**Background**

We clear suspect packages for transport operators and build our own field equipment. Packages turn up under seats, on luggage racks and in the aisles of aircraft, buses and trains. We need a tracked bomb disposal robot with an arm and gripper, so that no technician has to walk up to the device. The operator sees only what the machine sends back. We will build eight a year.

**Goals**

- Hold 5 kg in the gripper at 2.0 m from the arm's base, in any direction around the machine.
- Reach a rack 2.5 m above the ground.
- Grip packages up to 180 mm wide.
- Carry and fire our water disruptor. Its barrel is 30 mm across and it recoils with 20 N·s.
- Drive at 0.5 m/s or more on the level.
- Climb stairs pitched at 30° and a single step of 220 mm.
- Run for 3 hours of mixed work on its own 24 V supply, which our chargers fit.

**Constraints**

- Width over everything, ready to drive: 620 mm at most.
- Mass with the disruptor: 182 kg at most, for the van's lift.
- It works outdoors in rain and splashing water.
- One stop button on the machine must halt all motion. The arm must not drop when power goes, and the operator must keep the picture.
- The disruptor must not be able to fire until someone at the machine has armed it and had time to walk away.
- Batteries and electronics must be reachable without taking off the tracks or the arm.
- Parts and assembly should cost no more than €60,000 a machine at this volume.

## Design

**What the reach asks of a narrow machine**

The hardest case is 5 kg at full stretch, level, to the side. I take 11 kg for the lower arm, 15 for the upper arm with its tool, 3 for the camera head and 7 for wrist and gripper. About the shoulder that gives 11 × 0.30 + 15 × 0.85 + 3 × 0.6 + 7 × 1.85 + 5 × 2.2 = 42 kg·m, or 410 N·m. About the elbow it is some 200 N·m.

On a machine of 194 kg, the same 42 kg·m moves the centre of mass 0.22 m off the centre line. Tracks spread to the full 620 mm would leave about 0.1 m of margin, and the machine would be awkward in every aisle. I keep the track blocks 450 mm apart over their outer edges and add a folding leg on each side. A lowered foot stands 567 mm from the centre line. The support line from front wheel to foot then passes 0.35 m out, abreast of the turret.

With the legs up, the controller stops the gripper 500 mm from the centre line.

**Stairs, and a step taller than the front wheel**

A front wheel that could mount 220 mm unaided would be over 440 mm across and would lift the whole hull. Two short flipper tracks on one frame do it instead. Fully raised, their tip axle is 259 mm up. A 2.5 kN screw actuator on its shortest lever of 143 mm gives 360 N·m, or 1.2 kN at the tip, which is more than half the weight.

The main track touches the ground over 765 mm. Stair noses at 30° lie about 340 mm apart, so it always bears on two. Gravity asks for 194 × 9.81 × sin 30° = 950 N, and I add 10 % of the wheel load for rolling, which makes 1,120 N.

Each side has a 400 W brushless gearmotor of 51 N·m. On a sprocket of 81 mm pitch radius it pulls 630 N, or 1,260 N for both. The margin is thin, and the 150 N·m peak covers the noses.

With the arm folded, the machine could tip back on stairs. Above 20° of pitch, the tracks therefore run only with the arm laid forward.

**Tracks without a band mould**

A moulded rubber band is quieter and lighter, but each length needs its own costly mould. I use 10B roller chain with lugs and bolt on rubber blocks vulcanised to steel shoes. One small mould serves all 198 blocks, and a torn block is changed with two screws.

Two discs on each plain wheel guide the chain's plates. The middle road wheels are sprung. The rear wheel slides 38 mm on a jack screw to set the tension.

**Three worm drives in the shoulder**

An elbow motor at the elbow would put some 5 kg at 0.6 m, which adds 29 N·m at the shoulder, against 8 N·m for a chain. I put all three arm motors on the shoulder box and drive the elbow by duplex chain through the lower arm. The chain carries 310 / 0.043 = 7.2 kN, and 10.4 kN at the motor's peak, against a strength of 44.5 kN. Its M12 turnbuckle has yet to be worked out for that peak.

All three drives are alike: a 100 W gearmotor at 60:1, a worm and a bronze wheel of 38 teeth. Each worm gets 15.3 N·m, and at 45 % efficiency its wheel gives 260 N·m.

| Axis | Needs | Rated |
|---|---|---|
| Shoulder, two worms | 410 N·m, less the elbow worm's share | 520 N·m |
| Elbow, with 17:14 in the chain | 200 N·m | 310 N·m |
| Turret, ground 10° out of level | 71 N·m | 130 N·m |

The lead angle of 4.9° holds the load wherever friction exceeds 0.086, and the motors have brakes as well. Strain wave gears would be lighter, but they cost more and don't hold by themselves.

The shoulder shaft runs in one taper roller bearing at its arm end and on the elbow's drive shaft inside it, which has taper roller bearings of its own. The turret turns on one crossed roller bearing.

**A telescope to reach the rack**

Without a slide, the upper arm would be 500 mm longer when folded. An inner tube of 65 × 3 mm runs in an outer one of 80 × 4 mm. At full stroke the guides are 122 mm apart and press with about 1.85 kN in all. At a friction of 0.25 that is 460 N, or 480 N with the arm tilted up, against 540 N from the lead screw. Under that load, bending stress in both tubes stays below 10 MPa.

The wrist pitches by worm and rolls by spur gears. One worm between two wheels closes both fingers with 26 / 0.145 = 180 N a pad.

**Taking the disruptor's kick**

Bolted down hard, the barrel would pass a sharp blow into the elbow and slide. Its clamp therefore runs on two rods between springs, with a damper beneath. About 2.2 kg moves off at 20 / 2.2 = 9 m/s, and a damper of 220 N·s/m holds that to 2 kN. The clamp has 75 mm of travel rearward.

**Materials and processes for eight a year**

Castings would need patterns that eight machines can't repay. Hull plates, gussets and lugs are laser cut from 6061 and then drilled, reamed or milled. The hull's sides and ends get pockets down to a 3 mm skin.

Housings are milled from 6061 with bearing bores open to a face. Wheels and hubs are turned. Jaws, links, drive hubs and the roll spindle are 7075. Shafts and worms are 42CrMo4, and sprockets are C45. Bearings, gearmotors, actuators, bronze wheels and chain are bought.

**Power, boards and cables**

Two 12.8 V, 40 Ah lithium iron phosphate blocks hold 1,024 Wh, which allows at most 340 W on average for 3 hours. Gel blocks of the same size cost less, but they weigh 25 kg against 11 and would put the machine 26 kg over your limit. They also give less than their rated charge in so short a time.

The stop button opens a contactor. The motor brakes close, the worms hold, and cameras and computer stay on.

The firing board is live only after an arming key, a 50-second timer and the operator's command. A relay shorts the igniter's leads until the command to fire.

The arm's controllers sit near their motors on one CAN bus, so one trunk feeds the upper arm. It has loops at shoulder and elbow. A slip ring serves the rolling gripper, and the wrist's cord is coiled round the lead screw. Six cameras cover front, rear, both sides, gripper and overview.

**Building it and getting back in**

The hull is screwed together first. Flippers, drives, wheels and tracks follow, then batteries and electronics. Turret, shoulder, arms, wrist and gripper come next, and most covers last. The batteries lift out through the top hatch. The main board comes down on a tray in the belly, which also opens the front bay.

**Check against the brief**

The last 12 kg that the mass below must lose are still in the model that follows; it can't be released until they are out.

- **5 kg at 2.0 m, any direction:** the drives meet it by calculation, at 2.2 m from the shoulder. To the side it needs the legs down, and over the rear the lower arm must be some 10° up to pass the aerials. The legs take 1.17 m of floor, which an aisle lacks; I must ask you whether 500 mm to the side is enough there. Straight ahead, the balance over the front wheel isn't shown. It must be worked out from the pieces' masses, with the flippers on the floor if need be.
- **2.5 m high:** met with the gripper tilted up, 2.8 m at most; held level, it reaches only 2.3 m.
- **180 mm grip:** met, 200 mm.
- **Disruptor:** the barrel fits; recoil is to be tested. With the lower arm upright, 2 kN acts 0.75 m above the shoulder: 1.5 kN·m, against the drive's peak of 760 N·m. Worms and keys must first be calculated for that jolt, or such poses barred.
- **0.5 m/s:** met, 0.56 m/s at rated motor speed.
- **30° stairs:** to be tested. The pull exceeds the estimate by only 13 %, and grip and balance are unproven.
- **220 mm step:** the tip axle is high enough; to be tested.
- **3 hours at 24 V:** to be tested; the average may be 340 W at most. Before the lithium blocks are ordered, they must be shown to suit your chargers and to give the drives' peak of 90 A without cutting out.
- **620 mm wide:** met, 555 mm over the stowed leg actuators.
- **182 kg:** missed. The groups add up to about 194 kg, 11 kg of it battery; chain tracks and the shoulder's drives are the heavy ones. The last 12 kg must come out of the tracks and the shoulder, to be worked out piece by piece, and the balance with them.
- **Rain:** to be tested. The hull is meant to be splash-proof, no more. The arm's motors and the actuators of flippers and legs stand outside it and are specified without a water rating; they need one, or covers.
- **Stop, held arm and live picture:** provided by contactor, brakes and worms; to be tested. The slide has no brake, and its screw holds only where friction exceeds 0.09. If it creeps with the arm upright, a brake must be added.
- **Arming delay:** designed for 50 s; to be tested.
- **Access:** met for batteries and boards, by hatch, belly tray, rear deck and the lids of the arm's own boxes. A hand reaches the track drivers and the bulkhead's controller through the belly, but taking them out that way is to be tested.
- **€60,000:** not costed; parts and assembly must be, before release. Standard chain, cut plate and three like arm drives serve it; the lithium battery that the mass calls for works against it.

One more trade-off and one open point remain. The flippers swing only from about 20° down to 33° up, so they never fold away. The small wrist controller can drive pitch and jaws at rated torque for one stroke, but would overheat if it did so without end. A temperature sensor on its board therefore cuts the current to both motors before that; their worms must hold the package meanwhile with no brakes to help, which is to be tested; if they slip, both motors need brakes.

design.py (build123d, millimetres) builds the pieces and their assembly, and ends with product, the parts list, where each made piece names the folder of its shop programs. Part 1 of 7:

FILE: design.py
"""Compact tracked bomb disposal robot: x forward, y to its left, z up, origin on the floor under the front axle."""
import math
from collections import defaultdict, namedtuple
from contextlib import contextmanager
from functools import cache

from build123d import *
from build123d.topology.shape_core import SkipClean


def polar(radius, angle):
    return radius * math.cos(math.radians(angle)), radius * math.sin(math.radians(angle))


def circle_of(count, diameter, z, start=0, x=0, y=0):
    """Points of a bolt circle about z."""
    return [(x + u, y + v, z) for u, v in (polar(diameter / 2, start + k * 360 / count) for k in range(count))]


def pitch_radius(teeth):
    return PITCH / 2 / math.sin(math.pi / teeth)


def worm_radius(module):
    return module / 2 / math.sin(math.radians(LEAD_ANGLE))


def wheel_radius(module, teeth):
    return module * teeth / 2 / math.cos(math.radians(LEAD_ANGLE))


# ---- Fits and fasteners. Screws without a lock nut go in with medium thread locker
PLAY, PRESS, TIGHT, LEAD_IN = 0.05, 0.04, 0.02, 0.5  # off a shaft, onto a shaft, off a bearing's tight seat (half of it onto a journal), chamfer
COARSE = {3: 0.5, 4: 0.7, 5: 0.8, 6: 1.0, 8: 1.25, 10: 1.5, 12: 1.5, 16: 1.5}  # M12 and M16 are the fine threads of cable glands
CLEAR = {3: 3.4, 4: 4.5, 5: 5.5, 6: 6.6, 8: 9, 10: 11}
CAP_HEAD = {3: 5.5, 4: 7, 5: 8.5, 6: 10, 8: 13, 10: 16}  # ISO 4762
BUTTON_HEAD = {3: 5.7, 4: 7.6, 5: 9.5, 6: 10.5, 8: 14, 10: 17.5}  # ISO 7380
SOCKET = {3: 2, 4: 2.5, 5: 3, 6: 4, 8: 5, 10: 6}
WASHER = {4: (9, 0.8), 6: (12, 1.6), 8: (16, 1.6), 10: (20, 2)}  # ISO 7089
LOCK_NUTS = {4: (7, 3.2, 5), 10: (16, 8.4, 11.4)}  # ISO 10511: flats, height of the hexagon, whole height
LARGE_WASHER = {5: (15, 1.2), 6: (18, 1.6), 8: (24, 2), 10: (30, 2.5)}  # ISO 7093
KEYS = {2: (2, 1.2, 1.0), 3: (3, 1.8, 1.4), 4: (4, 2.5, 1.8), 8: (7, 4, 3.3), 10: (8, 5, 3.3), 18: (11, 7, 4.4)}  # DIN 6885 by width: height, depth in shaft, in hub
E_CLIPS, GROMMET = {8: (6, 12, 0.7), 10: (8, 16, 1), 12: (9, 18.5, 1.1)}, 14  # DIN 6799 by pin: groove, outside, thickness
BEARINGS = {"6001": (12, 28, 8, 22), "3004": (20, 42, 16, 95), "6005": (25, 47, 12, 80), "6204": (20, 47, 14, 106), "6806": (30, 42, 7, 26), "6809": (45, 58, 7, 40), "6906": (30, 47, 9, 49),
            "3200": (10, 30, 14, 50), "7004": (20, 42, 12, 69), "71902": (15, 28, 7, 16), "32007": (35, 62, 18, 220), "32012": (60, 95, 23, 590)}  # bore, outside, width, grams
SHIM = 0.5  # a DIN 988 pack in the stack of each opposed pair, picked at assembly to leave 0.01 to 0.03 of end float
CAGE_ROOM, ABUTMENT, SHORT = 4, {"32007": 41, "32012": 66.5}, 1  # at a taper roller cone's small end nothing wider comes nearer; a shaft ends short of what its washer clamps
GLANDS = {12: (15, 16.7, 22, 6.5), 16: (19, 21.2, 25, 10)}  # by thread: flats, nut, height, bore

# ---- Tracks: ISO 606 10B-1 chain with K1 lugs, and rubber blocks on steel shoes
PITCH, ROLLER, TOOTH_WIDTH, LUG_HEIGHT, LUG_WIDTH, LUG_SHEET, LUG_HOLES = 15.875, 10.16, 9, 10.3, 45, 1.6, (-15.9, 15.9)
BLOCK_LENGTH, BLOCK_WIDTH, BLOCK_THICK = 29, 65, 16
SHOE, SHOE_WINDOW, RIM_THICK = (22, 62, 3), (12, 18), 6  # the rims leave 49 for the lugs
GUIDE_GAP, GUIDE_THICK, GUIDE_INSET, GUIDE_LEAD = 20.5, 4, 6, 1.5  # two discs on every plain wheel hold the chain's plates between them, 11 deep
FRONT_TEETH, TRACK_TEETH, DRIVE_TEETH, MAIN_LINKS, FLIPPER_LINKS = 26, 22, 32, 136, 62
MAIN_Y, FLIPPER_Y = 192.5, 117.5  # middle of each chain
WHEEL_WIDTH, DISC_THICK, DISC_RECESS, AXLE_END = 61, 10, 4, 51.5
ROAD_D, TIP_D, IDLER_D, DRUM_D, WAIST_D, SPIGOT_D, WHEEL_PCD = 150, 130, 95, 84, 60, 55, 68
MAIN_IN, FLIPPER_IN = MAIN_Y - WHEEL_WIDTH / 2, FLIPPER_Y - WHEEL_WIDTH / 2
SPROCKET_IN = (WHEEL_WIDTH - TOOTH_WIDTH) / 2
AXLE_Z = BLOCK_THICK + LUG_HEIGHT + pitch_radius(FRONT_TEETH)
ROAD_Z, WHEEL_STEP = BLOCK_THICK + ROAD_D / 2, 255
REAR_WHEEL = (-3 * WHEEL_STEP, ROAD_Z + 0.6)
IDLER = (-180, 268)
DRIVE = (-768, 228)  # the chain wraps 98 degrees, nearly 9 teeth, and 92 with the rear wheel right back
FRONT_TURN = 8  # of the front sprockets
DRIVE_D, DRIVE_PCD, DRIVE_FLANGE = 90, 114, 130
KEEPER_GAP, KEEPER_WIDTH, KEEPER_SCREWS = 2.2, 50, [(8, 118), (-34, 116)]  # from the drive's centre: the chain must lift 7 to jump a tooth
LEVER_Y, LEVER_THICK, LEVER_SWING, SLEEVE_END, PIN_FLANGE, LEVER_CAP = 151, 10, 6, 63, 3, 8
LEVER_PIVOT, STRUT_FOOT, STRUT_TOP = (112, 9), (-108, -11), (-105, 149)  # from the wheel's centre
STRUT_Y, STRUT_EYE = 180.2, 15
STRUT_LENGTH = math.dist(STRUT_FOOT, STRUT_TOP)
STRUT_SCREWS, STRUT_PIN = [(u, v) for u in (-25, 25) for v in (-5, 27)], 28.5
TENSION_TRAVEL, TENSION_DOWEL, JACK_SCREWS, JACK_X, JACK_AXIS = (-14, 24), (-16, 20), (0, 30), 78, 6  # from the rear wheel's centre; two links come out within the travel
FRONT_AXLE_D, FRONT_JOURNAL = 35, 25

# ---- Hull: its plates and the pedestal are bedded in sealant
HULL_LENGTH, HULL_FRONT, HULL_Y, HULL_BOTTOM, HULL_TOP = 730, -100, 150, 76, 355
SIDE_THICK, END_THICK, FLOOR_THICK, DECK_THICK, PEDESTAL_THICK = 10, 10, 6, 5, 20
HULL_REAR, FLOOR_TOP, SIDE_MID = HULL_FRONT - HULL_LENGTH, HULL_BOTTOM + FLOOR_THICK, HULL_Y - SIDE_THICK / 2
HEADER_FRONT, HEADER_BOTTOM, PEDESTAL_REAR, HATCH_REAR, BULKHEAD_X = -88, 305, -310, -705, -349
PEDESTAL_TOP = HULL_TOP + PEDESTAL_THICK
FLOOR_SCREWS, EARTH_SCREW = (-122, -270, -450, -580, -720, -808), (-128, 322)
END_SCREWS, REAR_SCREWS, SKIN = (130, 200, 280), (120, 170, 300), 3
BULKHEAD_SCREWS = (150, 190)
PEDESTAL_SCREWS, HATCH_SCREWS, DECK_SCREWS = (-125, -155, -222, -290), (-330, -448, -566, -684), (-725, -785)
HEADER_SCREWS = [(y, z) for y in (-110, 110) for z in (316, 344)]
GUSSET_Y, GUSSET_THICK, GUSSET_SCREWS, GUSSET_TUBE = 63.7, 10, (115, 160, 205, 250), (-25, 185)
FRONT_WAYS, FRONT_WAY_Z, SIDE_GROMMET = {"Right camera": (-54, 4), "Flippers": (-34, 5), "Front camera": (34, 4), "Left camera": (54, 4)}, 285, (-548, 265)  # y and cable: one to each grommet
BATTERY, BATTERY_X, STRAP_Y, BATTERY_STOP, BATTERY_PAD = (165, 197, 170), (-600.5, -435.5), 126, (26, 180, 6), (6, 4)  # the pad free and fitted
BATTERY_PLUG, BATTERY_PLUG_SCREWS = (-520, 318), [(30, -10), (30, 10)]  # on the left side
DRIVERS, POWER_UNIT = [(-283, -100), (-283, 100)], (-283, 0)
STRAP_UNITS = {"Fuse block": (-40, 44), "Contactor": (55, 29)}  # y and half the distance between the feet: on the front battery's strap, right under the hatch
BELLY_X, BELLY_WAY, BELLY_RIM, BELLY_THICK, BELLY_POST = -173, (98, 200), 14, 5, 24  # the main board stands on a tray that closes the front bay from below
REAR_DRAIN, BELLY_DRAIN, DRAIN_D = (-760, 0), (BELLY_X, 80), 7
FLAT_GASKET, FLAT_FITTED = 1.5, 1.2
DECK_TOP, REAR_DECK_SCREWS, DECK_GROMMET = HULL_TOP + FLAT_FITTED + DECK_THICK, (-90, 0, 90), (-732, 30)
GASKET_FREE, GASKET_FITTED, HATCH_RAIL, SEAM_SCREW, SEAM_SCREWS = 3, 2, (30, 279, 6), 9, (-75, 0, 75)
KEY_SWITCH, ARMING_KEY, BATTERY_POST, POST_RISE = (-745, 75), (-745, -115), (55, 70), 5
FUSE_HEIGHT, CABLE_LUG, FUSE_BUSH = 14, (16, 2, 28), (8, 15, 16, 3)  # the lug's eye, thickness and length; the shank and the flange of the bush that keeps the screw off lug and fuse
HULL_BOARD_Z, RADIOS, AERIALS, STOP_BUTTON, REAR_CAMERA, TETHER = 205, (-70, 70), (-115, 115), (-740, -60), (-795, 30), (0, 150)
MAIN_SOCKETS = {"Logic rail": (-36, -20), "Data radio": (35, 4), "Video radio": (35, 28), "Stop button": (16, -35), "Contactor": (30, -35),
                "Trunk": (25.5, -53), "Arming key": (2, -35), "Tilt sensor": (2, 41),
                **{f"{name} camera": (20 * (k % 3 - 1), 53 - 12 * (k // 3)) for k, name in enumerate(("Front", "Rear", "Left", "Right"))},
                **{f"{name} CAN": (16 * (k - 1.5), -53) for k, name in enumerate(("Left track", "Right track", "Hull controller"))}}
POWER_SOCKETS = {"Drive rail": (67.5, 9.7), "Drive out": (-48, 20.5), "Signals in": (-69.5, 0), "Signals out": (-61.5, 0), "CAN": (-45, -3), "Brake 1": (-32, -22), "Brake 2": (-17, -22),
                 "Angle sensor 1": (41, -11.5), "Angle sensor 2": (41, -21),
                 **{f"{kind} {n}": ((n - half) * 23.6 + 9, y) for n in (1, 2, 3, 4) for kind, half, y in (("Motor", 2.5, 20.5), ("Encoder", 2, 21.5))}}
JOINT_SOCKETS = {"Trunk": (-17.5, -20.5), "Camera": (0.8, -21), "Brake": (24, -21), "Angle sensor": (12, -21), **{f"Motor {n}": (20 * (n - 2), 21.5) for n in (1, 2, 3)}}
ARM_SOCKETS = {"Drive rail": (44, 8), "Signals": (-29, -27), "Wrist": (-2, -26), "Camera": (21, -27), "Angle sensor": (34.5, -27), "Firing link": (-45, 0),
               **{f"Motor {n}": (20 * (n - 2), 27.5) for n in (1, 2, 3)}}
FIRING_SOCKETS = {"Firing link": (-10, -27), "Igniter": (12, -26)}
MAIN_BOARD, POWER_BOARD, JOINT_BOARD, ARM_BOARD, FIRING_BOARD, BOARD_INSET, BOARD_THICK, STANDOFF = (90, 120), (148, 52), (80, 52), (100, 64), (64, 64), 4, 1.6, 6
BOARDS = {"Main board": (MAIN_BOARD, MAIN_SOCKETS), "Power controller": (POWER_BOARD, POWER_SOCKETS), "Joint controller": (JOINT_BOARD, JOINT_SOCKETS),
          "Arm controller": (ARM_BOARD, ARM_SOCKETS), "Firing board": (FIRING_BOARD, FIRING_SOCKETS)}

# ---- Flippers: u along the arm, v square to it
FLIPPER_ANGLE, FLIPPER_LENGTH, FLIPPER_ARM_Y, FLIPPER_ARM_THICK = 24.5, 19 * PITCH, 76, 10
FLIPPER_BUSH = (35, 39, 12, 2, 47)  # bore, outside, length, flange and its diameter: 0.3 of end play to each gusset
BEAM_MID, BEAM_SCREW, BEAM_THICK, CROSS_BAR_U, CROSS_BAR = 155, 52, 48, 260, (40, 30)
BAR_FOOT_U, BAR_FOOT_THICK, BAR_FILLET, BAR_DOWEL_U = 172, 15, 8.5, 185  # a dowelled foot along each arm lets one flipper carry the front alone
ROD_PIN, SHACKLE_PIN, LUG_Y, LUG_THICK = (249, 44), (314, 75), 10.5, 12
ACTUATOR_PIN, LUG_SCREWS = (-62, 350), (316, 334)
ROD_AT = tuple(Vector(*ROD_PIN).rotate(Axis.Z, FLIPPER_ANGLE) + Vector(0, AXLE_Z))[:2]
ACTUATOR_LENGTH = math.dist(ROD_AT, ACTUATOR_PIN)
ACTUATOR_DIP = math.degrees(math.atan2(ACTUATOR_PIN[1] - ROD_AT[1], ROD_AT[0] - ACTUATOR_PIN[0]))
BRACKET_SCREWS, BRACKET_TOP, FRONT_CAMERA_X = [(32, -2), (30, -16)], 47, 8  # from the actuator's pin

# ---- Stabilisers: outward and up from the pivot
LEG_PIVOT, LEG_LENGTH, LEG_ANCHOR, LEG_CRANK, LEG_SWING = (-548, 247, 120), 335, (0, 299), (13, -70), 109.5
LEG_DOWN = math.degrees(math.acos((20 - LEG_PIVOT[2]) / LEG_LENGTH))  # the foot meets a level floor
CHEEK_GAP, LEG_PLATE, LEG_WIDTH, CHEEK_SCREWS = 38, 10, 30, (82, 143)
LEG_CASE, LEG_CLOSED, LEG_EYE = (36, 246), 270, 19.6  # the actuator: its tube's diameter and end, its closed length between pins, its eyes' width
LEG_STOP = (-(LEG_WIDTH + CAP_HEAD[8]) / 2, 82)  # the stowed leg stands against a screw's head on each cheek

# ---- Worm gears: one lead angle, under which they lock themselves; throated wheels, packed with grease
LEAD_ANGLE, BACKLASH, BIG_MODULE, SMALL_MODULE = 4.9, 0.2, 3, 2
TURRET_TEETH, SHOULDER_TEETH, WRIST_TEETH, JAW_TEETH = 50, 38, 36, 25
BIG_FACE, PITCH_FACE, SMALL_FACE, WORM_IN, WORM_OUT, SMALL_WORM_IN = 24, 18, 15, 66, 81, 25
BIG_WORM, SMALL_WORM = (BIG_MODULE, 26, 26), (SMALL_MODULE, 16, 18)  # module, half length, neck
WORM_JOURNAL, WORM_SEAT, MOTOR_SHAFT, WORM_KEYWAY = *BEARINGS["7004"][:2], 12, 28
CAP_D, CAP_PCD, MOTOR_HOLES, SMALL_MOTOR_HOLES = 66, 54, 26, 14

# ---- Turret
TURRET_X, SLEW_Z, SLEW, SLEW_PCD, TURRET_WHEEL_Z, NECK_TOP, NECK_PCD = -205, 336, (80, 165, 22), (97, 148), 314, 462, 80
TURRET_WORM_Y = wheel_radius(BIG_MODULE, TURRET_TEETH) + worm_radius(BIG_MODULE)
TROUGH_SCREWS = [(TURRET_X + u * (WORM_IN + WORM_OUT) / 2, TURRET_WORM_Y + v) for u in (-1, 1) for v in (-13, 13)]
TROUGH_DOWELS = [(TURRET_X + u, TURRET_WORM_Y + 29) for u in (-50, 50)]
SENSOR_BOX, SENSOR_BOX_SCREW, VENT_HOOD, VENT_HOOD_SCREW, ENCODER_Z = (-214, -100), 27, (-118, 0), 28, 420
ENCODER_RING, READ_HEAD, READ_SCREWS, READ_GAP = (118, 8), (35, 25, 10), (-13, 13), 0.3
TILT_SENSOR, TILT_SENSOR_SIZE, TILT_SENSOR_SCREW, TILT_GROMMET = (-214, 92), (56, 60), 36, (-214, 134)

# ---- Shoulder: from its axis
SHOULDER = (-160, 566)
BOX_Y, BOX_SIDE, BOX_TOP, BOX_KNEE, BOX_BOTTOM, BOX_SLOPE = 103, 12, 108, -24, -80, 30
BOX_FOOT = WORM_OUT - (BOX_KNEE - BOX_BOTTOM) * math.tan(math.radians(BOX_SLOPE))
WORM_Z = wheel_radius(BIG_MODULE, SHOULDER_TEETH) + worm_radius(BIG_MODULE)
WORM_ROWS, WALL_SCREWS, FOOT_SCREWS, FOOT_DOWEL = (-68, 0, 68), (-12, 38, 88), (-40, -22, 22, 40), 11
TENON, TENON_THICK = 4, 10  # the walls stand in grooves of the sides, which take the worms' thrust
SIDE_CAP_D, SIDE_CAP_PCD, SIDE_CAP_BORE, SENSOR_COVER_PCD, SENSOR_HOLES, COVER_TURN, FILLER_TURN = 156, 140, 125, 84, 18, 25, -18
WHEEL_HUB, CONE_RING, ELBOW_WHEEL_BORE, THRUST_BEARING = 26, 6, 38, (35, 52, 4)  # the hubs reach so far to either side of the teeth's middle
WALL_RIBS = [(BOX_TOP - 10, BOX_TOP, 26), (37, 49, 12)]  # from, to and depth: they carry the worms' thrust past the bores to the sides
FOOT_REAR, TRAY_FRONT, TRAY_HALF, TRAY_TOP = -124, -61, 84, -50  # the controller's tray, closed on top: its lid draws out rearward, with board and glands
TRAY_WALL, TRAY_END, TRAY_LID, SHELF, TRAY_BOARD_X, GLAND_Z = 7, -65, 6, (-64, -59), -92, -84
PAN_REAR_SLOPE = 21  # clears the tray
LID_SCREWS = [(x, y * (BOX_Y + BOX_SIDE / 2)) for x in (-55, 55) for y in (-1, 1)]
TRAY_GLANDS = {"Angle sensor 1": (-62, 12), "Motor 1": (-38, 12), "Motor 2": (-14, 12), "Motor 3": (10, 12), "Angle sensor 2": (34, 12), "Trunk": (60, 16)}  # y and thread
PAN_SCREWS = [(20, -80), (20, 80)]

# ---- Lower arm: x toward the elbow, z outward
ARM_Y, ARM_ANGLE, ARM_PITCHES = 150, 17, 38
ARM_LENGTH, ARM_TUBE, HEAD_D, HEAD_NECK, HEAD_SPIGOT = ARM_PITCHES * PITCH, (120, 60, 4), 140, 72, 40
ARM_TEETH, ELBOW_TEETH, ARM_LINKS, ROW_PITCH, TURNBUCKLE_LINKS = 14, 17, 92, 16.59, 7
ARM_CHAIN_Z, HEAD_FLOOR, CHAIN_WAY, ARM_FLANGE_PCD, SHAFT_D = 35, 14.5, (53, 55.5), 84, 35
ELBOW_SEAL, ELBOW_BOSS_D = (40, 62, 7), 74  # DIN 3760
ELBOW_BOSS = CAGE_ROOM + ELBOW_SEAL[2] + LEAD_IN
ELBOW_COLLAR = ELBOW_BOSS + 1
ARM_CAP_SCREWS, ARM_CAP_TOP = [polar(62, a) for a in range(72, 289, 54)], 33.5
HEAD_SCREWS, HEAD_SCREW_Z, HEAD_BACK_SCREWS = (83, 101), 9.5, [(92, -30), (92, 30)]
ARM_GROMMETS = [(190, 0), (ARM_LENGTH - 150, 25)]  # the second stays clear of the upper arm's tail when the elbow is right open
WINDOW = (ARM_LENGTH / 2 - 65, ARM_LENGTH / 2 + 65, 10, 52)  # over the turnbuckle
WINDOW_SCREWS = [(x, y) for x in (WINDOW[0] - 8, WINDOW[1] + 8) for y in (18, 44)]
ELBOW = (SHOULDER[0] - polar(ARM_LENGTH, ARM_ANGLE)[0], SHOULDER[1] + polar(ARM_LENGTH, ARM_ANGLE)[1])

# ---- Upper arm: x along the middle of its tubes
UPPER_Y, ELBOW_AT, WRIST_AT, STROKE = 92, (123, -71), (745, -42), 500
OUTER_TUBE, INNER_TUBE, TUBE_REAR, TUBE_FRONT = (80, 4, 6), (65, 3, 6), -55, 674  # side, wall, corner; piston, bush and all spigots are finished to the measured tubes
PISTON_X, PISTON_HEAD, NUT_SINK, BUSH_LENGTH, BUSH_FLANGE = 15, 40, 4, 40, 6
STOP_X, STOP_SCREWS, RETAINER_PCD = PISTON_X + PISTON_HEAD + STROKE + 2, (0, -14, 14), 40
SADDLE_HALF, SADDLE_Y, LID_THICK, POST_X, POST_PCD = 60, 52, 10, 22, 46
SADDLE_SCREWS = [(x, y) for x in (-48, -8, 48) for y in (-46, 46)]
SLIDE_MODULE, SLIDE_TEETH, GEARBOX_DEPTH, GEARBOX_SPIGOT, FACE_MOTOR_PCD = 1.5, 50, 34, 15, 30
SLIDE_MOTOR_Y = -SLIDE_MODULE * SLIDE_TEETH
GEARBOX_SCREWS = [(36, 36), (36, -36), (-44, 36), (-44, -36)]
GEARBOX_PEGS, PISTON_SCREWS, PITCH_SCREWS, SLIDE_CABLE, GEARBOX_CABLE = (-10, 10), (-8, 8), (2, 13), (-23, 23), (-32.5, 32.5)
COIL_R, COIL_TURNS = 30.5, 6  # the wrist's cord, 1150 long round the lead screw behind the piston
JUNCTION_X, JUNCTION_Z, JUNCTION_BOX, JUNCTION_WALL, JUNCTION_FLOOR, JUNCTION_GLAND_Z = 310, -2, (190, 82, 48), 7, 6.5, 28  # on the tube's right side
JUNCTION_SCREWS, JUNCTION_BOARDS = [(x, y) for x in (-66, 66) for y in (-18, 18)], {"Arm controller": -34, "Firing board": 52}
JUNCTION_GLANDS = {"Trunk": (-68, 16), "Angle sensor": (-42, 12), "Head": (-15, 16), "Slide": (13, 12), "Wrist": (39, 12), "Igniter": (68, 12)}  # x and thread

# ---- Recoil mount: the disruptor's clamp runs on two rods between springs. A damper takes its 20 N s with 2 kN: it runs 50 back and 7 forward, and meets neither buffer
RAIL, RAIL_SCREWS, BUSH_SCREWS, REST_X, CLAMP_X, TOOL_Z = (570, 827), (585, 620), (645, 663), 398, 703, 80
REST_THICK, REST_FOOT, CLAMP_LENGTH, TOMMY_X, TOOL_BRACKET, MOUNT_HALF, BARREL_D = 14, 8.5, 112, 32, 12, 44, 30
ROD_D, ROD_Y, ROD_Z, ROD_SEAT, RECOIL = 12, 32, 76, 6, (-75, 12)
DAMPER_D, DAMPER_X, DAMPER_Z, DAMPER_ROD, DAMPER_FLANGE, DAMPER_SCREWS = 22, (330, 462), 56.5, (8, 215, 12), (46, 14, 5), (-17, 17)  # under the barrel; its rod's diameter, length and stud
# At rest each spring presses with 200 N, and all stay seated from stop to stop.
RECOIL_SPRING = (REST_X + REST_THICK / 2, CLAMP_X - CLAMP_LENGTH / 2, 26, 4, 33, 27)  # from, to, outside, wire, active coils, preload in mm
RETURN_SPRING = (CLAMP_X + CLAMP_LENGTH / 2, RAIL[1], 25, 2.5, 16.5, 94)

# ---- Wrist: from the pitch axis
PITCH_WORM_Z = wheel_radius(SMALL_MODULE, WRIST_TEETH) + worm_radius(SMALL_MODULE)
PITCH_R, PITCH_Y, PITCH_COVER_PCD, PITCH_FLANGE_PCD, SMALL_CAP_PCD, PITCH_CABLE_Z = 50, 36, 90, 49, 38, 64
BODY_REAR, BODY_NECK, BODY_FRONT, BODY_R, PLATE_THICK, WRIST_REAR, WRIST_WEB = -85, 31, 55, 40, 8, -212, -122
ROLL_PINION, ROLL_TEETH, ROLL_MOTOR_ANGLE, ROLL_ANGLE = 17, 77, 151, 7  # module 1
ROLL_MOTOR = polar((ROLL_PINION + ROLL_TEETH) / 2, ROLL_MOTOR_ANGLE)
WRIST_SCREWS = [(-55, -6), (-40, -36), (36, 35), (36, -35)]
BODY_SCREWS = [polar(31, a) for a in (35, 90, 215, 270, 325)]
WRIST_GROMMETS, SLIP_RING_HOLES, RING_D, TOOL_PCD, TOOL_PILOT = [(-170, -15), (-146, -15)], 17, 88, 72, 50

# ---- Gripper: from the line of the jaw wheels
GRIPPER_X, BASE_REAR, CHEEK_Z, CHEEK_THICK, LINK_LENGTH, LINK_ANGLE, LINK_HEIGHT, FORK = 130, -60, 16.5, 8, 145, 29, 26, 15
OUTER_PIVOT = (0, wheel_radius(SMALL_MODULE, JAW_TEETH) + worm_radius(SMALL_MODULE))
INNER_PIVOT, DOWEL_R, JAW_LENGTH, JAW_HEIGHT = (54, 10), 13, 222, 31
JAW_OFFSET = (OUTER_PIVOT[0] - INNER_PIVOT[0], OUTER_PIVOT[1] - INNER_PIVOT[1])
BASE_SCREWS, BEARING_BLOCK_SCREWS = [(-40, -28), (-40, 28)], [(38, -11), (38, 11)]
PAD_SCREWS, GRIPPER_CAMERA_X = [(x, z) for x in (160, 208) for z in (-9, 9)], 5
TOOL_SCREWS = [polar(TOOL_PCD / 2, a) for a in (60, 120, 240, 300)]

# ---- Camera head: from the tilt axis
TILT_Z, PAN_ANGLE, TILT_ANGLE, HEAD_R, HEAD_Y, HEAD_BOTTOM, HEAD_WALL, HEAD_MOTOR_HOLES = 965, -22, 12, 58, 40, -66, 22, 27
HEAD_SCREWS_AT = [(-62, -58), (38, -58), (-40, 50)]
CRADLE_Y, CRADLE_THICK, CRADLE_TOP, CAMERA, HOOD_THICK, HUB_PCD = 50, 4, 84, (140, 66, 68), 1.5, 32
CAMERA_SEAT, CAMERA_GLAND = (40, 14, 10), (12, 12, -60)  # diameter, height and x
CAMERA_Z = CRADLE_TOP + CAMERA_SEAT[1]
LAMP_SCREWS, LAMP_Z, CAMERA_SCREWS, SMALL_CAMERA_SCREW = (-22, -10), 18, (CAMERA_SEAT[2] - 13, CAMERA_SEAT[2] + 13), 15
RETAINER_THICK, HUB_COLLAR, POST_SOCKET = 3, 4, 20  # each axis runs in a double row bearing, held by a plate outside and a circlip inside


# ---- Sketches and features
AXES = {"X": Vector(1, 0, 0), "Y": Vector(0, 1, 0), "Z": Vector(0, 0, 1)}
CUT, SIDES = Mode.SUBTRACT, {"right": -1, "left": 1}


def way(side):
    return AXES[side[1]] * (1 if side[0] == "+" else -1)


def outside(s):
    return "+Y" if s > 0 else "-Y"


def axis(point, side, turn=0):
    """A place whose z points out of that side."""
    return Location(Plane(point, x_dir=AXES["Y" if side[1] == "X" else "X"], z_dir=way(side))) * Rot(0, 0, turn)


def on(name, level, sketch):
    """Lays a sketch drawn in (y, z), (x, z) or (x, y) square to an axis, to be extruded along it."""
    face = sketch.moved(Pos(AXES[name] * level) * Location({"X": Plane.YZ, "Y": Plane.XZ, "Z": Plane.XY}[name]))
    return face if face.normal_at().dot(AXES[name]) > 0 else -face


def outline(*corners):
    """A polygon; a corner (x, y, r) is rounded."""
    points, ends, edges = [Vector(*c[:2]) for c in corners], [], []
    for k, (corner, p) in enumerate(zip(corners, points)):
        a, b = (points[k - 1] - p).normalized(), (points[(k + 1) % len(points)] - p).normalized()
        radius, half = corner[2] if len(corner) > 2 else 0, math.radians(a.get_angle(b)) / 2
        ends.append((p + a * radius / math.tan(half), p + (a + b).normalized() * (radius / math.sin(half) - radius), p + b * radius / math.tan(half)) if radius else (p,))
    for here, there in zip(ends, ends[1:] + ends[:1]):
        edges += [Edge.make_three_point_arc(*here)] if len(here) > 1 else []
        edges += [Edge.make_line(here[-1], there[0])] if (here[-1] - there[0]).length > 1e-6 else []
    return Face(Wire(edges))


def tangents(circles):
    """For circles (x, y, r) in anticlockwise order: the angles at which a belt meets and leaves each."""
    leave = [math.atan2(y1 - y0, x1 - x0) - math.acos((r0 - r1) / math.hypot(x1 - x0, y1 - y0)) for (x0, y0, r0), (x1, y1, r1) in zip(circles, circles[1:] + circles[:1])]
    return [(a, a + (b - a) % math.tau) for a, b in zip(leave[-1:] + leave, leave)]


def around(*circles):
    """The outline round circles (x, y, r) in anticlockwise order; r = 0 is a corner."""
    arcs = [[Vector(x + r * math.cos(t), y + r * math.sin(t)) for t in (a, (a + b) / 2, b)] for (x, y, r), (a, b) in zip(circles, tangents(circles))]
    edges = []
    for circle, here, there in zip(circles, arcs, arcs[1:] + arcs[:1]):
        edges += ([Edge.make_three_point_arc(*here)] if circle[2] else []) + [Edge.make_line(here[2], there[0])]
    return Face(Wire(edges))


def rect(x0, x1, y0, y1, r=0):
    return outline((x0, y0, r), (x1, y0, r), (x1, y1, r), (x0, y1, r))


def square(side, r=0, x=0, y=0):
    return rect(x - side / 2, x + side / 2, y - side / 2, y + side / 2, r)


def disc(d, x=0, y=0):
    return Face(Wire.make_circle(d / 2, Plane((x, y, 0))))


def slot(a, b, width):
    return around((*a, width / 2), (*b, width / 2))


def hexagon(flats):
    return outline(*[polar(flats / math.sqrt(3), a) for a in range(0, 360, 60)])


def section(*points, edge=LEAD_IN):
    """The half section of a round piece from (diameter, z) points, with its outer corners chamfered."""
    points, out = [Vector(d / 2, z) for d, z in points], []
    sense = sum(p.cross(q).Z for p, q in zip(points, points[1:] + points[:1]))
    for k, p in enumerate(points):
        a, b = points[k - 1] - p, points[(k + 1) % len(points)] - p
        outer = edge and p.X > 0 and abs(a.dot(b)) < 1e-6 and b.cross(a).Z * sense > 0 and min(a.length, b.length) > 2.2 * edge
        out += [p + a.normalized() * edge, p + b.normalized() * edge] if outer else [p]
    return Face(Wire.make_polygon([(p.X, 0, p.Y) for p in out]))


def steps(*rows, bore=0, edge=LEAD_IN):
    """The half section of a stepped shaft or sleeve: z, diameter, z, diameter, ... z."""
    outer = [(d, z) for z0, d, z1 in zip(rows[::2], rows[1::2], rows[2::2]) for z in (z0, z1)]
    return section((bore, rows[0]), *outer, (bore, rows[-1]), edge=edge)


Hole = namedtuple("Hole", "kind side point profile")  # kind: plain, fit or tap; profile: (diameter, depth) from the mouth down
hole_table = []


def holes(side, points, *profile, kind="plain"):
    hole_table.extend(Hole(kind, side, tuple(p), profile) for p in points)
    tool = Solid.revolve(section((0, 0), *[(d, -depth) for d, depth in profile], (0, -profile[-1][1]), edge=0), 360, Axis.Z)
    add([tool.moved(axis(p, side)) for p in points], mode=CUT)


def drill(side, points, d, depth):
    holes(side, points, (d, 0), (d, depth))


def seat(side, points, d, depth):
    """A bore with a lead-in."""
    holes(side, points, (d + 2 * LEAD_IN, 0), (d, LEAD_IN), (d, depth), kind="fit")


def tap(side, points, m, depth):
    """A blind tapped hole, drilled three pitches deeper."""
    core = round(m - COARSE[m], 1)
    holes(side, points, (m, 0), (m, depth), (core, depth), (core, depth + 3 * COARSE[m]), kind="tap")


def tap_through(side, points, m, depth):
    holes(side, points, (m, 0), (m, depth), kind="tap")


def clear(side, points, m, depth):
    drill(side, points, CLEAR[m], depth)


def counterbore(side, points, m, depth, head):
    wide = math.ceil(CAP_HEAD[m] + 1)
    holes(side, points, (wide, 0), (wide, head), (CLEAR[m], head), (CLEAR[m], depth))


def countersink(side, points, m, depth):
    """For ISO 10642."""
    holes(side, points, (2.24 * m, 0), (CLEAR[m], (2.24 * m - CLEAR[m]) / 2), (CLEAR[m], depth))


def keyway(bore, width):
    """The sketch of a hub's keyway on +x."""
    return rect(0, bore / 2 + KEYS[width][2], -width / 2 - 0.02, width / 2 + 0.02)


def key_shape(d, width, z0, z1):
    """The sketch of a key or its seat on a shaft's +x side, at the seat's floor."""
    return on("X", d / 2 - KEYS[width][1], slot((0, z0 + width / 2), (0, z1 - width / 2), width))


def gear_section(module, teeth, helix=0, z=0, shift=0, top=None):
    """Involute teeth at a level z, with a tooth on +x at z = 0 and a right-hand helix. shift: how far the hob stands back; top: the blank's radius."""
    radius = module * teeth / 2 / math.cos(math.radians(helix))
    pressure = math.atan(math.tan(math.radians(20)) / math.cos(math.radians(helix)))
    base, twist = radius * math.cos(pressure), math.degrees(z * math.tan(math.radians(helix)) / radius)
    involute = lambda a: math.tan(a) - a
    half = lambda r: math.degrees(math.pi / teeth / 2 + (shift * math.tan(pressure) - BACKLASH * module / 5) / radius + involute(pressure) - involute(math.acos(min(1, base / r))))
    root, tip, edges = radius + shift - 1.25 * module, top or radius + module, []
    mid = (root + tip) / 2 + 0.025 * module
    for centre in [k * 360 / teeth + twist for k in range(teeth)]:
        at = lambda r, share: (*polar(r, centre + share * half(r)), z)
        edges += [Edge.make_three_point_arc(at(root, -1), at(mid, -1), at(tip, -1)), Edge.make_three_point_arc(at(tip, -1), at(tip, 0), at(tip, 1)),
                  Edge.make_three_point_arc(at(tip, 1), at(mid, 1), at(root, 1)), Edge.make_line(at(root, 1), (*polar(root, centre + 360 / teeth - half(root)), z))]
    return Wire(edges)


def gear(module, teeth, face):
    """A spur gear about z = 0."""
    return Solid.extrude(Face(gear_section(module, teeth, z=-face / 2)), (0, 0, face))


def throat(module, z):
    """How far a worm wheel's teeth rise at a level z, as they follow the worm's tips round."""
    reach = worm_radius(module) + module
    return reach - math.sqrt(reach**2 - z**2)


def worm_wheel(module, teeth, face):
    """A throated worm wheel about z = 0; its rim is turned half a module above the throat."""
    rises = {face * k / 4: throat(module, face * k / 4) for k in range(-2, 3)}
    return Solid.make_loft([gear_section(module, teeth, LEAD_ANGLE, z, rise, wheel_radius(module, teeth) + module + module / 2 * (2 * z / face) ** 2) for z, rise in rises.items()])


def worm_lead(module):
    return math.pi * module / math.cos(math.radians(LEAD_ANGLE))


def worm_blank(module, half_length, neck):
    """The (diameter, z) points of a worm's body, whose ends are tapered so that the thread runs out blunt."""
    tip, taper = 2 * (worm_radius(module) + module), 1.6 * module
    return [(neck, -half_length), (tip, taper - half_length), (tip, half_length - taper), (neck, half_length)]


def worm_thread(module, half_length):
    """Cuts a right-hand thread whose groove lies on +x at z = 0."""
    radius, lead, flank = worm_radius(module), worm_lead(module), math.tan(math.radians(20))
    rows = [(radius + depth * module, sign * (lead / 4 + depth * module * flank)) for depth, sign in ((-1.25, -1), (1.15, -1), (1.15, 1), (-1.25, 1))]
    turn = Solid.sweep(Face(Wire.make_polygon([(r, 0, z) for r, z in rows])), Wire([Edge.make_helix(lead, lead, radius)]), is_frenet=True)
    count = math.ceil(half_length / lead + 0.5)
    for k in range(-count, count):
        add(turn.moved(Pos(0, 0, k * lead)), mode=CUT)


def sprocket_outline(teeth):
    """ISO 606 teeth, with a roller's seat on +x."""
    radius, seat_r, edges = pitch_radius(teeth), ROLLER / 2 + 0.15, []
    foot = Vector(radius, 0) + Vector(*polar(seat_r, 115))
    tip = foot + Vector(*polar(7, 25))
    for k in range(teeth):
        at = lambda p, sign=1, step=0: Vector(p.X, sign * p.Y).rotate(Axis.Z, (k + step) * 360 / teeth)
        edges += [Edge.make_line(at(tip, -1), at(foot, -1)), Edge.make_three_point_arc(at(foot, -1), at(Vector(radius - seat_r, 0)), at(foot)),
                  Edge.make_line(at(foot), at(tip)), Edge.make_line(at(tip), at(tip, -1, 1))]
    return Face(Wire(edges))


def chain_run(wheels, links, start):
    """The places of a chain's links round wheels (x, y, r), with a pin at the angle start on the first; and the angle of a pin on each wheel."""
    arcs, step = tangents(wheels), [2 * math.asin(PITCH / 2 / r) for x, y, r in wheels]
    at = lambda k, t: Vector(wheels[k][0] + wheels[k][2] * math.cos(t), wheels[k][1] + wheels[k][2] * math.sin(t))
    runs = [(at(k, arcs[k][1]), at((k + 1) % len(wheels), arcs[(k + 1) % len(wheels)][0])) for k in range(len(wheels))]
    stride = sum((q - p).length for p, q in runs) / (links - sum((b - a) / s for (a, b), s in zip(arcs, step)))
    pins, seated, offset = [], [], (math.radians(start) - arcs[0][0]) / step[0] % 1
    for k, ((a, b), (p, q)) in enumerate(zip(arcs, runs)):
        seated.append(math.degrees(a + offset * step[k]))
        for count, point in (((b - a) / step[k], lambda s: at(k, a + s * step[k])), ((q - p).length / stride, lambda s: p + (q - p).normalized() * s * stride)):
            while offset < count:
                pins.append(point(offset))
                offset += 1
            offset -= count
    return [Location((p + q) / 2, (0, 0, math.degrees(math.atan2(q.Y - p.Y, q.X - p.X)))) for p, q in zip(pins, pins[1:] + pins[:1])], seated


def plain_wheel(d):
    """The radius of the chain's pins where its blocks lie on a plain wheel."""
    return math.hypot(d / 2 - LUG_HEIGHT + 0.1, PITCH / 2)


MAIN_WHEELS = [(0, AXLE_Z, pitch_radius(FRONT_TEETH)), (*IDLER, plain_wheel(IDLER_D)), (*DRIVE, pitch_radius(DRIVE_TEETH)), (*REAR_WHEEL, REAR_WHEEL[1] - BLOCK_THICK - LUG_HEIGHT)]
MAIN_RUN, MAIN_SEATED = chain_run(MAIN_WHEELS, MAIN_LINKS, FRONT_TURN)
FLIPPER_RUN, FLIPPER_SEATED = chain_run([(0, 0, pitch_radius(FRONT_TEETH)), (FLIPPER_LENGTH, 0, pitch_radius(TRACK_TEETH))], FLIPPER_LINKS, FRONT_TURN - FLIPPER_ANGLE)
ARM_RUN, ARM_SEATED = chain_run([(ARM_LENGTH, 0, pitch_radius(ELBOW_TEETH)), (0, 0, pitch_radius(ARM_TEETH))], ARM_LINKS, -90 - ARM_ANGLE)


def board_holes(size):
    return [(u * (size[0] / 2 - BOARD_INSET), v * (size[1] / 2 - BOARD_INSET)) for u in (-1, 1) for v in (-1, 1)]


def corners(half, z, x=0, y=0):
    return [(x + u, y + v, z) for u in (-half, half) for v in (-half, half)]


# ======== Tracks and wheels
def shoe_shape():
    """Lies under the lug's face; the rubber keys through its window."""
    return on("Y", -SHOE[2], rect(-SHOE[0] / 2, SHOE[0] / 2, -SHOE[1] / 2, SHOE[1] / 2, 2) - rect(-SHOE_WINDOW[0] / 2, SHOE_WINDOW[0] / 2, -SHOE_WINDOW[1] / 2, SHOE_WINDOW[1] / 2, 3))


@cache
def make_track_shoe():
    with BuildPart() as shoe:
        extrude(shoe_shape(), SHOE[2])
        tap_through("+Y", [(0, 0, z) for z in LUG_HOLES], 5, SHOE[2])
    return shoe.part


@cache
def make_track_block():
    with BuildPart() as block:  # vulcanised onto its shoe
        half = BLOCK_LENGTH / 2
        extrude(on("Z", -BLOCK_WIDTH / 2, outline((half, 0), (-half, 0), (1 - half, -11, 4), (-9.5, -BLOCK_THICK, 2), (9.5, -BLOCK_THICK, 2), (half - 1, -11, 4))), BLOCK_WIDTH)
        extrude(shoe_shape(), SHOE[2], mode=CUT)
        for z in LUG_HOLES:  # room for the screws' tips
            extrude(on("Y", -SHOE[2] - 2, disc(5, 0, z)), 2, mode=CUT)
    return block.part


def guide(diameter, s, root, back_root):
    """The points of the guide disc on side s of a plain wheel's middle, from the inboard side on."""
    face, back, tip = WHEEL_WIDTH / 2 + s * GUIDE_GAP / 2, WHEEL_WIDTH / 2 + s * (GUIDE_GAP / 2 + GUIDE_THICK), diameter - 2 * GUIDE_INSET
    return [(root, face), (tip - 2 * GUIDE_LEAD, face), (tip, face + s * GUIDE_LEAD), (tip, back), (back_root, back)][::s]


def wheel_disc(diameter):
    recess, floor, back = diameter - 38, DISC_THICK - DISC_RECESS, DISC_THICK - RIM_THICK
    with BuildPart() as wheel:  # its rim falls back to pass the chain's lugs
        revolve(section((SPIGOT_D, 0), (diameter - 34, 0), (diameter - 26, back), (diameter, back), (diameter, DISC_THICK - 1.5), (diameter - 3, DISC_THICK), (recess + 4, DISC_THICK), (recess, floor), (SPIGOT_D, floor)))
        clear("+Z", circle_of(4, WHEEL_PCD, floor, 45), 6, floor)
    return wheel.part


@cache
def make_wheel_disc():
    return wheel_disc(ROAD_D)


@cache
def make_tip_disc():
    return wheel_disc(TIP_D)


def hub_bore(length, inner, outer):
    """Two 47 mm bearing seats and the bore between them, as points of a section."""
    tight = 47 - TIGHT
    return (tight, length), (tight, outer), (42, outer), (42, inner), (tight, inner), (tight, 0)


@cache
def make_road_wheel():
    drum, spigot = WHEEL_WIDTH - DISC_THICK, SPIGOT_D - PLAY
    with BuildPart() as wheel:
        revolve(section((ROAD_D, 0), (ROAD_D, RIM_THICK), (WAIST_D, RIM_THICK), *guide(ROAD_D, -1, WAIST_D, WAIST_D), (WAIST_D, 35), (DRUM_D, 35), *guide(ROAD_D, 1, DRUM_D, DRUM_D),
                        (DRUM_D, drum), (spigot, drum), (spigot, WHEEL_WIDTH), *hub_bore(WHEEL_WIDTH, 15, AXLE_END - 14)))  # 6204 seats
        tap("+Z", circle_of(4, WHEEL_PCD, drum, 45), 6, 11.5)
    return wheel.part


@cache
def make_tip_hub():
    near, far, spigot = WHEEL_WIDTH - SPROCKET_IN, WHEEL_WIDTH - DISC_THICK, SPIGOT_D - PLAY
    with BuildPart() as hub:
        revolve(section((spigot, 0), (spigot, near), (DRUM_D, near), (DRUM_D, far), (spigot, far), (spigot, WHEEL_WIDTH), *hub_bore(WHEEL_WIDTH, 15, AXLE_END - 14)))  # 6204 seats
        tap_through("+Z", circle_of(8, WHEEL_PCD, far), 6, far - near)
    return hub.part


@cache
def make_front_hub():
    shift, spigot = MAIN_IN - FLIPPER_IN, SPIGOT_D - PLAY
    near, flange, far, length = WHEEL_WIDTH - SPROCKET_IN, WHEEL_WIDTH - RIM_THICK, shift + SPROCKET_IN, shift + WHEEL_WIDTH
    with BuildPart() as hub:
        revolve(section((spigot, 0), (spigot, near), (DRUM_D, near), (DRUM_D, flange), (ROAD_D, flange), (ROAD_D, WHEEL_WIDTH), (WAIST_D, WHEEL_WIDTH), (WAIST_D, shift), (ROAD_D, shift),
                        (ROAD_D, shift + RIM_THICK), (DRUM_D, shift + RIM_THICK), (DRUM_D, far), (spigot, far), (spigot, length), *hub_bore(length, 13, length - 20)))  # 6005 seats
        tap("+Z", circle_of(4, WHEEL_PCD, far, 45), 6, 12)
        tap("-Z", circle_of(4, WHEEL_PCD, near, 45), 6, 12)
    return hub.part


@cache
def make_wheel_spacer():
    length = SPROCKET_IN - DISC_THICK
    with BuildPart() as spacer:
        revolve(steps(0, DRUM_D, length, bore=SPIGOT_D))
        clear("+Z", circle_of(4, WHEEL_PCD, length, 45), 6, length)
    return spacer.part


@cache
def make_hub_cap():
    with BuildPart() as cap:
        revolve(section((40, -5), (47 + PRESS, -5), (47 + PRESS, 0), (SPIGOT_D - 1, 0), (SPIGOT_D - 1, 2.5), (33, 2.5), (30, 6), (0, 6), (0, 3), (22, 3), (22, 0), (40, 0)))
    return cap.part


@cache
def make_wheel_axle():
    with BuildPart() as axle:
        revolve(steps(-1, 28, 1, 20, AXLE_END, bore=CLEAR[10]))
    return axle.part

def plate_sprocket(teeth, screws, *windows):
    with BuildPart() as sprocket:  # teeth without side relief
        extrude(sprocket_outline(teeth), TOOTH_WIDTH)
        seat("+Z", [(0, 0, TOOTH_WIDTH)], SPIGOT_D, TOOTH_WIDTH)
        clear("+Z", circle_of(screws, WHEEL_PCD, TOOTH_WIDTH, 45), 6, TOOTH_WIDTH)
        for count, circle, d in windows:
            drill("+Z", circle_of(count, circle, TOOTH_WIDTH), d, TOOTH_WIDTH)
    return sprocket.part


@cache
def make_front_sprocket():
    return plate_sprocket(FRONT_TEETH, 4, (12, 98, 13))


@cache
def make_track_sprocket():
    return plate_sprocket(TRACK_TEETH, 4)


@cache
def make_drive_sprocket():
    return plate_sprocket(DRIVE_TEETH, 6, (12, 114, 24))


@cache
def make_track_keeper():
    radius, ends, flares = pitch_radius(DRIVE_TEETH) + LUG_HEIGHT + BLOCK_THICK + KEEPER_GAP, (22, -50), (97, 112)
    front, rear = [(x, (radius - polar(x, angle)[0]) / polar(1, angle)[1]) for x, angle in zip(ends, flares)]
    crown, top = polar(radius / polar(1, (flares[1] - flares[0]) / 2)[0], sum(flares) / 2), HULL_TOP - 1 - DRIVE[1]
    with BuildPart() as shoe:  # stands over the blocks on the drive sprocket, flared at both ends
        extrude(outline((*front, 2), (ends[0], top, 3), (ends[1], top, 12), (*rear, 2), (*crown, radius)), KEEPER_WIDTH)
        clear("+Z", [(*p, KEEPER_WIDTH) for p in KEEPER_SCREWS], 6, KEEPER_WIDTH)
    return shoe.part


@cache
def make_drive_hub():
    with BuildPart() as hub:
        revolve(steps(-20, 44, -13, DRUM_D, 0, SPIGOT_D - PLAY, 18, bore=25))
        extrude(on("Z", -20, keyway(25, 8)), 38, mode=CUT)
        tap_through("+Z", circle_of(6, WHEEL_PCD, 0, 45), 6, 13)
    return hub.part


@cache
def make_idler():
    far, bore = WHEEL_WIDTH - RIM_THICK, 28 - PRESS
    with BuildPart() as idler:
        revolve(section((IDLER_D, 0), (IDLER_D, RIM_THICK), (52, RIM_THICK), *guide(IDLER_D, -1, 52, 52), *guide(IDLER_D, 1, 52, 52), (52, far), (IDLER_D, far), (IDLER_D, WHEEL_WIDTH),
                        (bore, WHEEL_WIDTH), (bore, 52), (24, 52), (24, 10), (bore, 10), (bore, 0)))  # 6001, pressed in
    return idler.part


@cache
def make_idler_axle():
    foot = HULL_Y - MAIN_IN
    with BuildPart() as axle:
        revolve(steps(foot - 9.5, 16 - PLAY, foot, 26, -1, 16, 2, 12, 60))
        tap("+Z", [(0, 0, 60)], 6, 13)
        tap("-Z", [(0, 0, foot - 9.5)], 8, 16)
    return axle.part


@cache
def make_front_axle():
    shoulder, end = FLIPPER_IN + 1, MAIN_IN + 53
    with BuildPart() as axle:
        revolve(steps(-end, FRONT_JOURNAL, -shoulder, FRONT_AXLE_D - PLAY, shoulder, FRONT_JOURNAL, end))
        tap("+Z", [(0, 0, end)], 10, 20)
        tap("-Z", [(0, 0, -end)], 10, 20)
    return axle.part


@cache
def make_wheel_lever():
    with BuildPart() as lever:
        extrude(around((*LEVER_PIVOT, 22), (0, 0, 24), (*STRUT_FOOT, 14), (0, 0, 24)), LEVER_THICK)
        drill("+Z", [(end[0] * share, end[1] * share, LEVER_THICK) for end in (LEVER_PIVOT, STRUT_FOOT) for share in (0.32, 0.55)], 17, LEVER_THICK)
        seat("+Z", [(*LEVER_PIVOT, LEVER_THICK)], 30, LEVER_THICK)
        tap_through("+Z", [(0, 0, LEVER_THICK)], 10, LEVER_THICK)
        tap_through("+Z", [(*STRUT_FOOT, LEVER_THICK)], 8, LEVER_THICK)
    return lever.part


@cache
def make_lever_sleeve():
    with BuildPart() as sleeve:
        revolve(section((30 - PLAY, PIN_FLANGE), (30 - PLAY, LEVER_THICK), (32, LEVER_THICK), (32, SLEEVE_END), (18, SLEEVE_END), (18, SLEEVE_END - 12), (17, SLEEVE_END - 12),
                        (17, PIN_FLANGE + 12), (18, PIN_FLANGE + 12), (18, PIN_FLANGE), edge=0.4))
    return sleeve.part


PIN_END = LEVER_Y - HULL_Y + SLEEVE_END + 1.2


@cache
def make_lever_pin():
    with BuildPart() as pin:  # from the hull's face: a spigot takes the shear and a flange the moment
        revolve(steps(0.5 - SIDE_THICK, 16 - PLAY, 0, 28, PIN_FLANGE, 16 - PLAY, PIN_END))
        tap("-Z", [(0, 0, 0.5 - SIDE_THICK)], 10, 20)
        tap("+Z", [(0, 0, PIN_END)], 8, 15)
    return pin.part


@cache
def make_lever_cap():
    with BuildPart() as cap:
        extrude(hexagon(30), LEVER_CAP)
        countersink("+Z", [(0, 0, LEVER_CAP)], 8, LEVER_CAP)
    return cap.part


@cache
def make_strut_pin():
    with BuildPart() as pin:
        revolve(steps(0, 22, 11.5, 14 - PLAY, STRUT_PIN, bore=CLEAR[8]))
    return pin.part


@cache
def make_strut_plate():
    with BuildPart() as plate:
        extrude(rect(-34, 34, -14, 36, 5), LEVER_THICK)
        clear("+Z", [(*p, LEVER_THICK) for p in STRUT_SCREWS], 6, LEVER_THICK)
        tap_through("+Z", [(0, 0, LEVER_THICK)], 8, LEVER_THICK)
    return plate.part


TENSION_THICK, TENSION_FRONT = MAIN_IN - 1 - HULL_Y, 46


@cache
def make_tension_plate():
    with BuildPart() as plate:
        extrude(rect(-60, TENSION_FRONT, -14, 30, 6), TENSION_THICK)
        clear("+Z", [(0, 0, TENSION_THICK)], 10, TENSION_THICK)
        seat("+Z", [(*TENSION_DOWEL, TENSION_THICK)], 8, TENSION_THICK)
    return plate.part


@cache
def make_axle_nut():
    with BuildPart() as nut:  # inside the hull, where the floor keeps it from turning: the axle's screw clamps from outside
        extrude(rect(-22, 22, FLOOR_TOP + 0.3 - REAR_WHEEL[1], 12, 2), 10)
        tap_through("+Z", [(0, 0, 10)], 10, 10)
    return nut.part


@cache
def make_jack_block():
    with BuildPart() as block:
        extrude(rect(-8, 8, JACK_SCREWS[0] - 9, JACK_SCREWS[1] + 9, 2), TENSION_THICK)
        countersink("+Z", [(0, v, TENSION_THICK) for v in JACK_SCREWS], 6, TENSION_THICK)
        tap_through("+X", [(8, sum(JACK_SCREWS) / 2, JACK_AXIS)], 6, 16)
    return block.part


# ======== Hull: its plates share the product's origin
LEVER_WHEELS = [(-WHEEL_STEP * k, ROAD_Z) for k in (1, 2)]


def at_wheel(wheel, offset):
    return wheel[0] + offset[0], wheel[1] + offset[1]


SIDE_POCKETS = [(-322, -205, 108, 328), (-195, -132, 126, 242), (-596, -368, 124, 186), (-690, -578, 283, 332), (-472, -335, 283, 332), (-794, -608, 136, 170), (-508, -398, 196, 273), (-710, -654, 180, 273)]
CHEEK_POINTS = [(LEG_PIVOT[0] + u * (CHEEK_GAP + LEG_PLATE) / 2, LEG_PIVOT[2] + v) for u in (-1, 1) for v in CHEEK_SCREWS]


def hull_side(s):
    """The left side for s = 1, and its mirror image."""
    front, rear = HULL_FRONT - END_THICK, HULL_REAR + END_THICK
    face, out = lambda points: [(x, s * SIDE_THICK / 2, z) for x, z in points], outside(s)
    with BuildPart() as side:
        extrude(on("Y", -SIDE_THICK / 2, rect(rear, front, FLOOR_TOP, HULL_TOP)), SIDE_THICK)
        for pocket in SIDE_POCKETS:
            extrude(on("Y", s * (SIDE_THICK / 2 - SKIN), rect(*pocket, 12)), -s * (SIDE_THICK - SKIN), mode=CUT)
        drill(out, face([DRIVE]), DRIVE_D + 1, SIDE_THICK)
        seat(out, face([IDLER] + [at_wheel(w, LEVER_PIVOT) for w in LEVER_WHEELS]), 16, SIDE_THICK)
        drill(out, face([SIDE_GROMMET]), GROMMET, SIDE_THICK)
        for (x, z), width in ((REAR_WHEEL, CLEAR[10]), (at_wheel(REAR_WHEEL, TENSION_DOWEL), 8.3)):
            extrude(on("Y", -SIDE_THICK / 2, slot(*[(x + u, z) for u in TENSION_TRAVEL], width)), SIDE_THICK, mode=CUT)
        clear(out, face([(BULKHEAD_X, z) for z in BULKHEAD_SCREWS]), 5, SIDE_THICK)
        clear(out, face(CHEEK_POINTS), 6, SIDE_THICK)
        tap_through(out, face([EARTH_SCREW] + [at_wheel(at_wheel(w, STRUT_TOP), p) for w in LEVER_WHEELS for p in STRUT_SCREWS]), 6, SIDE_THICK)
        tap_through(out, face([at_wheel(REAR_WHEEL, (JACK_X, v)) for v in JACK_SCREWS] + [at_wheel(DRIVE, p) for p in KEEPER_SCREWS]), 6, SIDE_THICK)
        tap_through(out, face([p[:2] for p in circle_of(4, DRIVE_PCD, 0, 45, *DRIVE)]), 8, SIDE_THICK)
        if s > 0:
            tap_through(out, face([at_wheel(BATTERY_PLUG, p) for p in BATTERY_PLUG_SCREWS]), 5, SIDE_THICK)
        tap("-Z", [(x, 0, FLOOR_TOP) for x in FLOOR_SCREWS], 6, 12)
        tap("+Z", [(x, 0, HULL_TOP) for x in PEDESTAL_SCREWS], 6, 17)
        tap("+Z", [(x, 0, HULL_TOP) for x in HATCH_SCREWS + DECK_SCREWS], 5, 13)
        tap("+X", [(front, 0, z) for z in END_SCREWS], 6, 12)
        tap("-X", [(rear, 0, z) for z in REAR_SCREWS], 6, 12)
    return side.part


@cache
def make_hull_side():
    return hull_side(-1)


@cache
def make_left_hull_side():
    return hull_side(1)


def unit_screws(at, half):
    """The two feet of a unit on the floor."""
    return [(at[0] + u, at[1]) for u in (-half, half)]


UNIT_SCREWS = [p for at in (*DRIVERS, POWER_UNIT) for p in unit_screws(at, 50)]
STRAP_UNIT_SCREWS = [(0, y + v) for y, half in STRAP_UNITS.values() for v in (-half, half)]
STRAP_SCREWS = [(x, y) for x in BATTERY_X for y in (-STRAP_Y, STRAP_Y)]
STOP_BAR_X = BATTERY_X[0] - (BATTERY[0] + BATTERY_STOP[0]) / 2
STOP_BAR_SCREWS = [(STOP_BAR_X, y) for y in (-70, 70)]
BELLY_SCREWS = [(BELLY_X + s * (BELLY_WAY[0] + BELLY_RIM) / 2, y) for s in (-1, 1) for y in (-75, -25, 25, 75)] + [(BELLY_X + u, s * (BELLY_WAY[1] + BELLY_RIM) / 2) for s in (-1, 1) for u in (-28, 28)]
BELLY_TOP = HULL_BOTTOM - FLAT_FITTED


def belly_outline(rim=0):
    length, width = BELLY_WAY[0] / 2 + rim, BELLY_WAY[1] / 2 + rim
    return rect(BELLY_X - length, BELLY_X + length, -width, width, 10 + rim)


@cache
def make_floor():
    top = lambda points: [(x, y, FLOOR_TOP) for x, y in points]
    with BuildPart() as floor:
        extrude(on("Z", HULL_BOTTOM, rect(HULL_REAR + END_THICK, HULL_FRONT - END_THICK, -HULL_Y, HULL_Y) - belly_outline()), FLOOR_THICK)
        clear("-Z", [(x, y, HULL_BOTTOM) for x in FLOOR_SCREWS for y in (-SIDE_MID, SIDE_MID)], 6, FLOOR_THICK)
        drill("+Z", top([REAR_DRAIN]), DRAIN_D, FLOOR_THICK)
        tap_through("+Z", top(STRAP_SCREWS + STOP_BAR_SCREWS), 6, FLOOR_THICK)
        tap_through("+Z", top(BELLY_SCREWS), 5, FLOOR_THICK)
        tap_through("+Z", top(UNIT_SCREWS), 4, FLOOR_THICK)
    return floor.part


@cache
def make_belly_tray():
    with BuildPart() as tray:  # the lowest point of the front bay; with it down, a hand reaches the drivers, the power unit and the neck's cables
        extrude(on("Z", BELLY_TOP - BELLY_THICK, belly_outline(BELLY_RIM)), BELLY_THICK)
        countersink("-Z", [(*p, BELLY_TOP - BELLY_THICK) for p in BELLY_SCREWS], 5, BELLY_THICK)
        drill("+Z", [(*BELLY_DRAIN, BELLY_TOP)], DRAIN_D, BELLY_THICK)
        tap_through("+Z", [(BELLY_X + u, v, BELLY_TOP) for u, v in board_holes(MAIN_BOARD)], 3, BELLY_THICK)
    return tray.part


@cache
def make_belly_gasket():
    with BuildPart() as gasket:
        extrude(on("Z", HULL_BOTTOM - FLAT_GASKET, belly_outline(BELLY_RIM) - belly_outline()), FLAT_GASKET)
        clear("+Z", [(*p, HULL_BOTTOM) for p in BELLY_SCREWS], 5, FLAT_GASKET)
    return gasket.part


GUSSET_POINTS = [(HULL_FRONT - END_THICK, y * (GUSSET_Y + GUSSET_THICK / 2), z) for y in (-1, 1) for z in GUSSET_SCREWS]
LUG_POINTS = [(y * (LUG_Y + LUG_THICK / 2), z) for y in (-1, 1) for z in LUG_SCREWS]
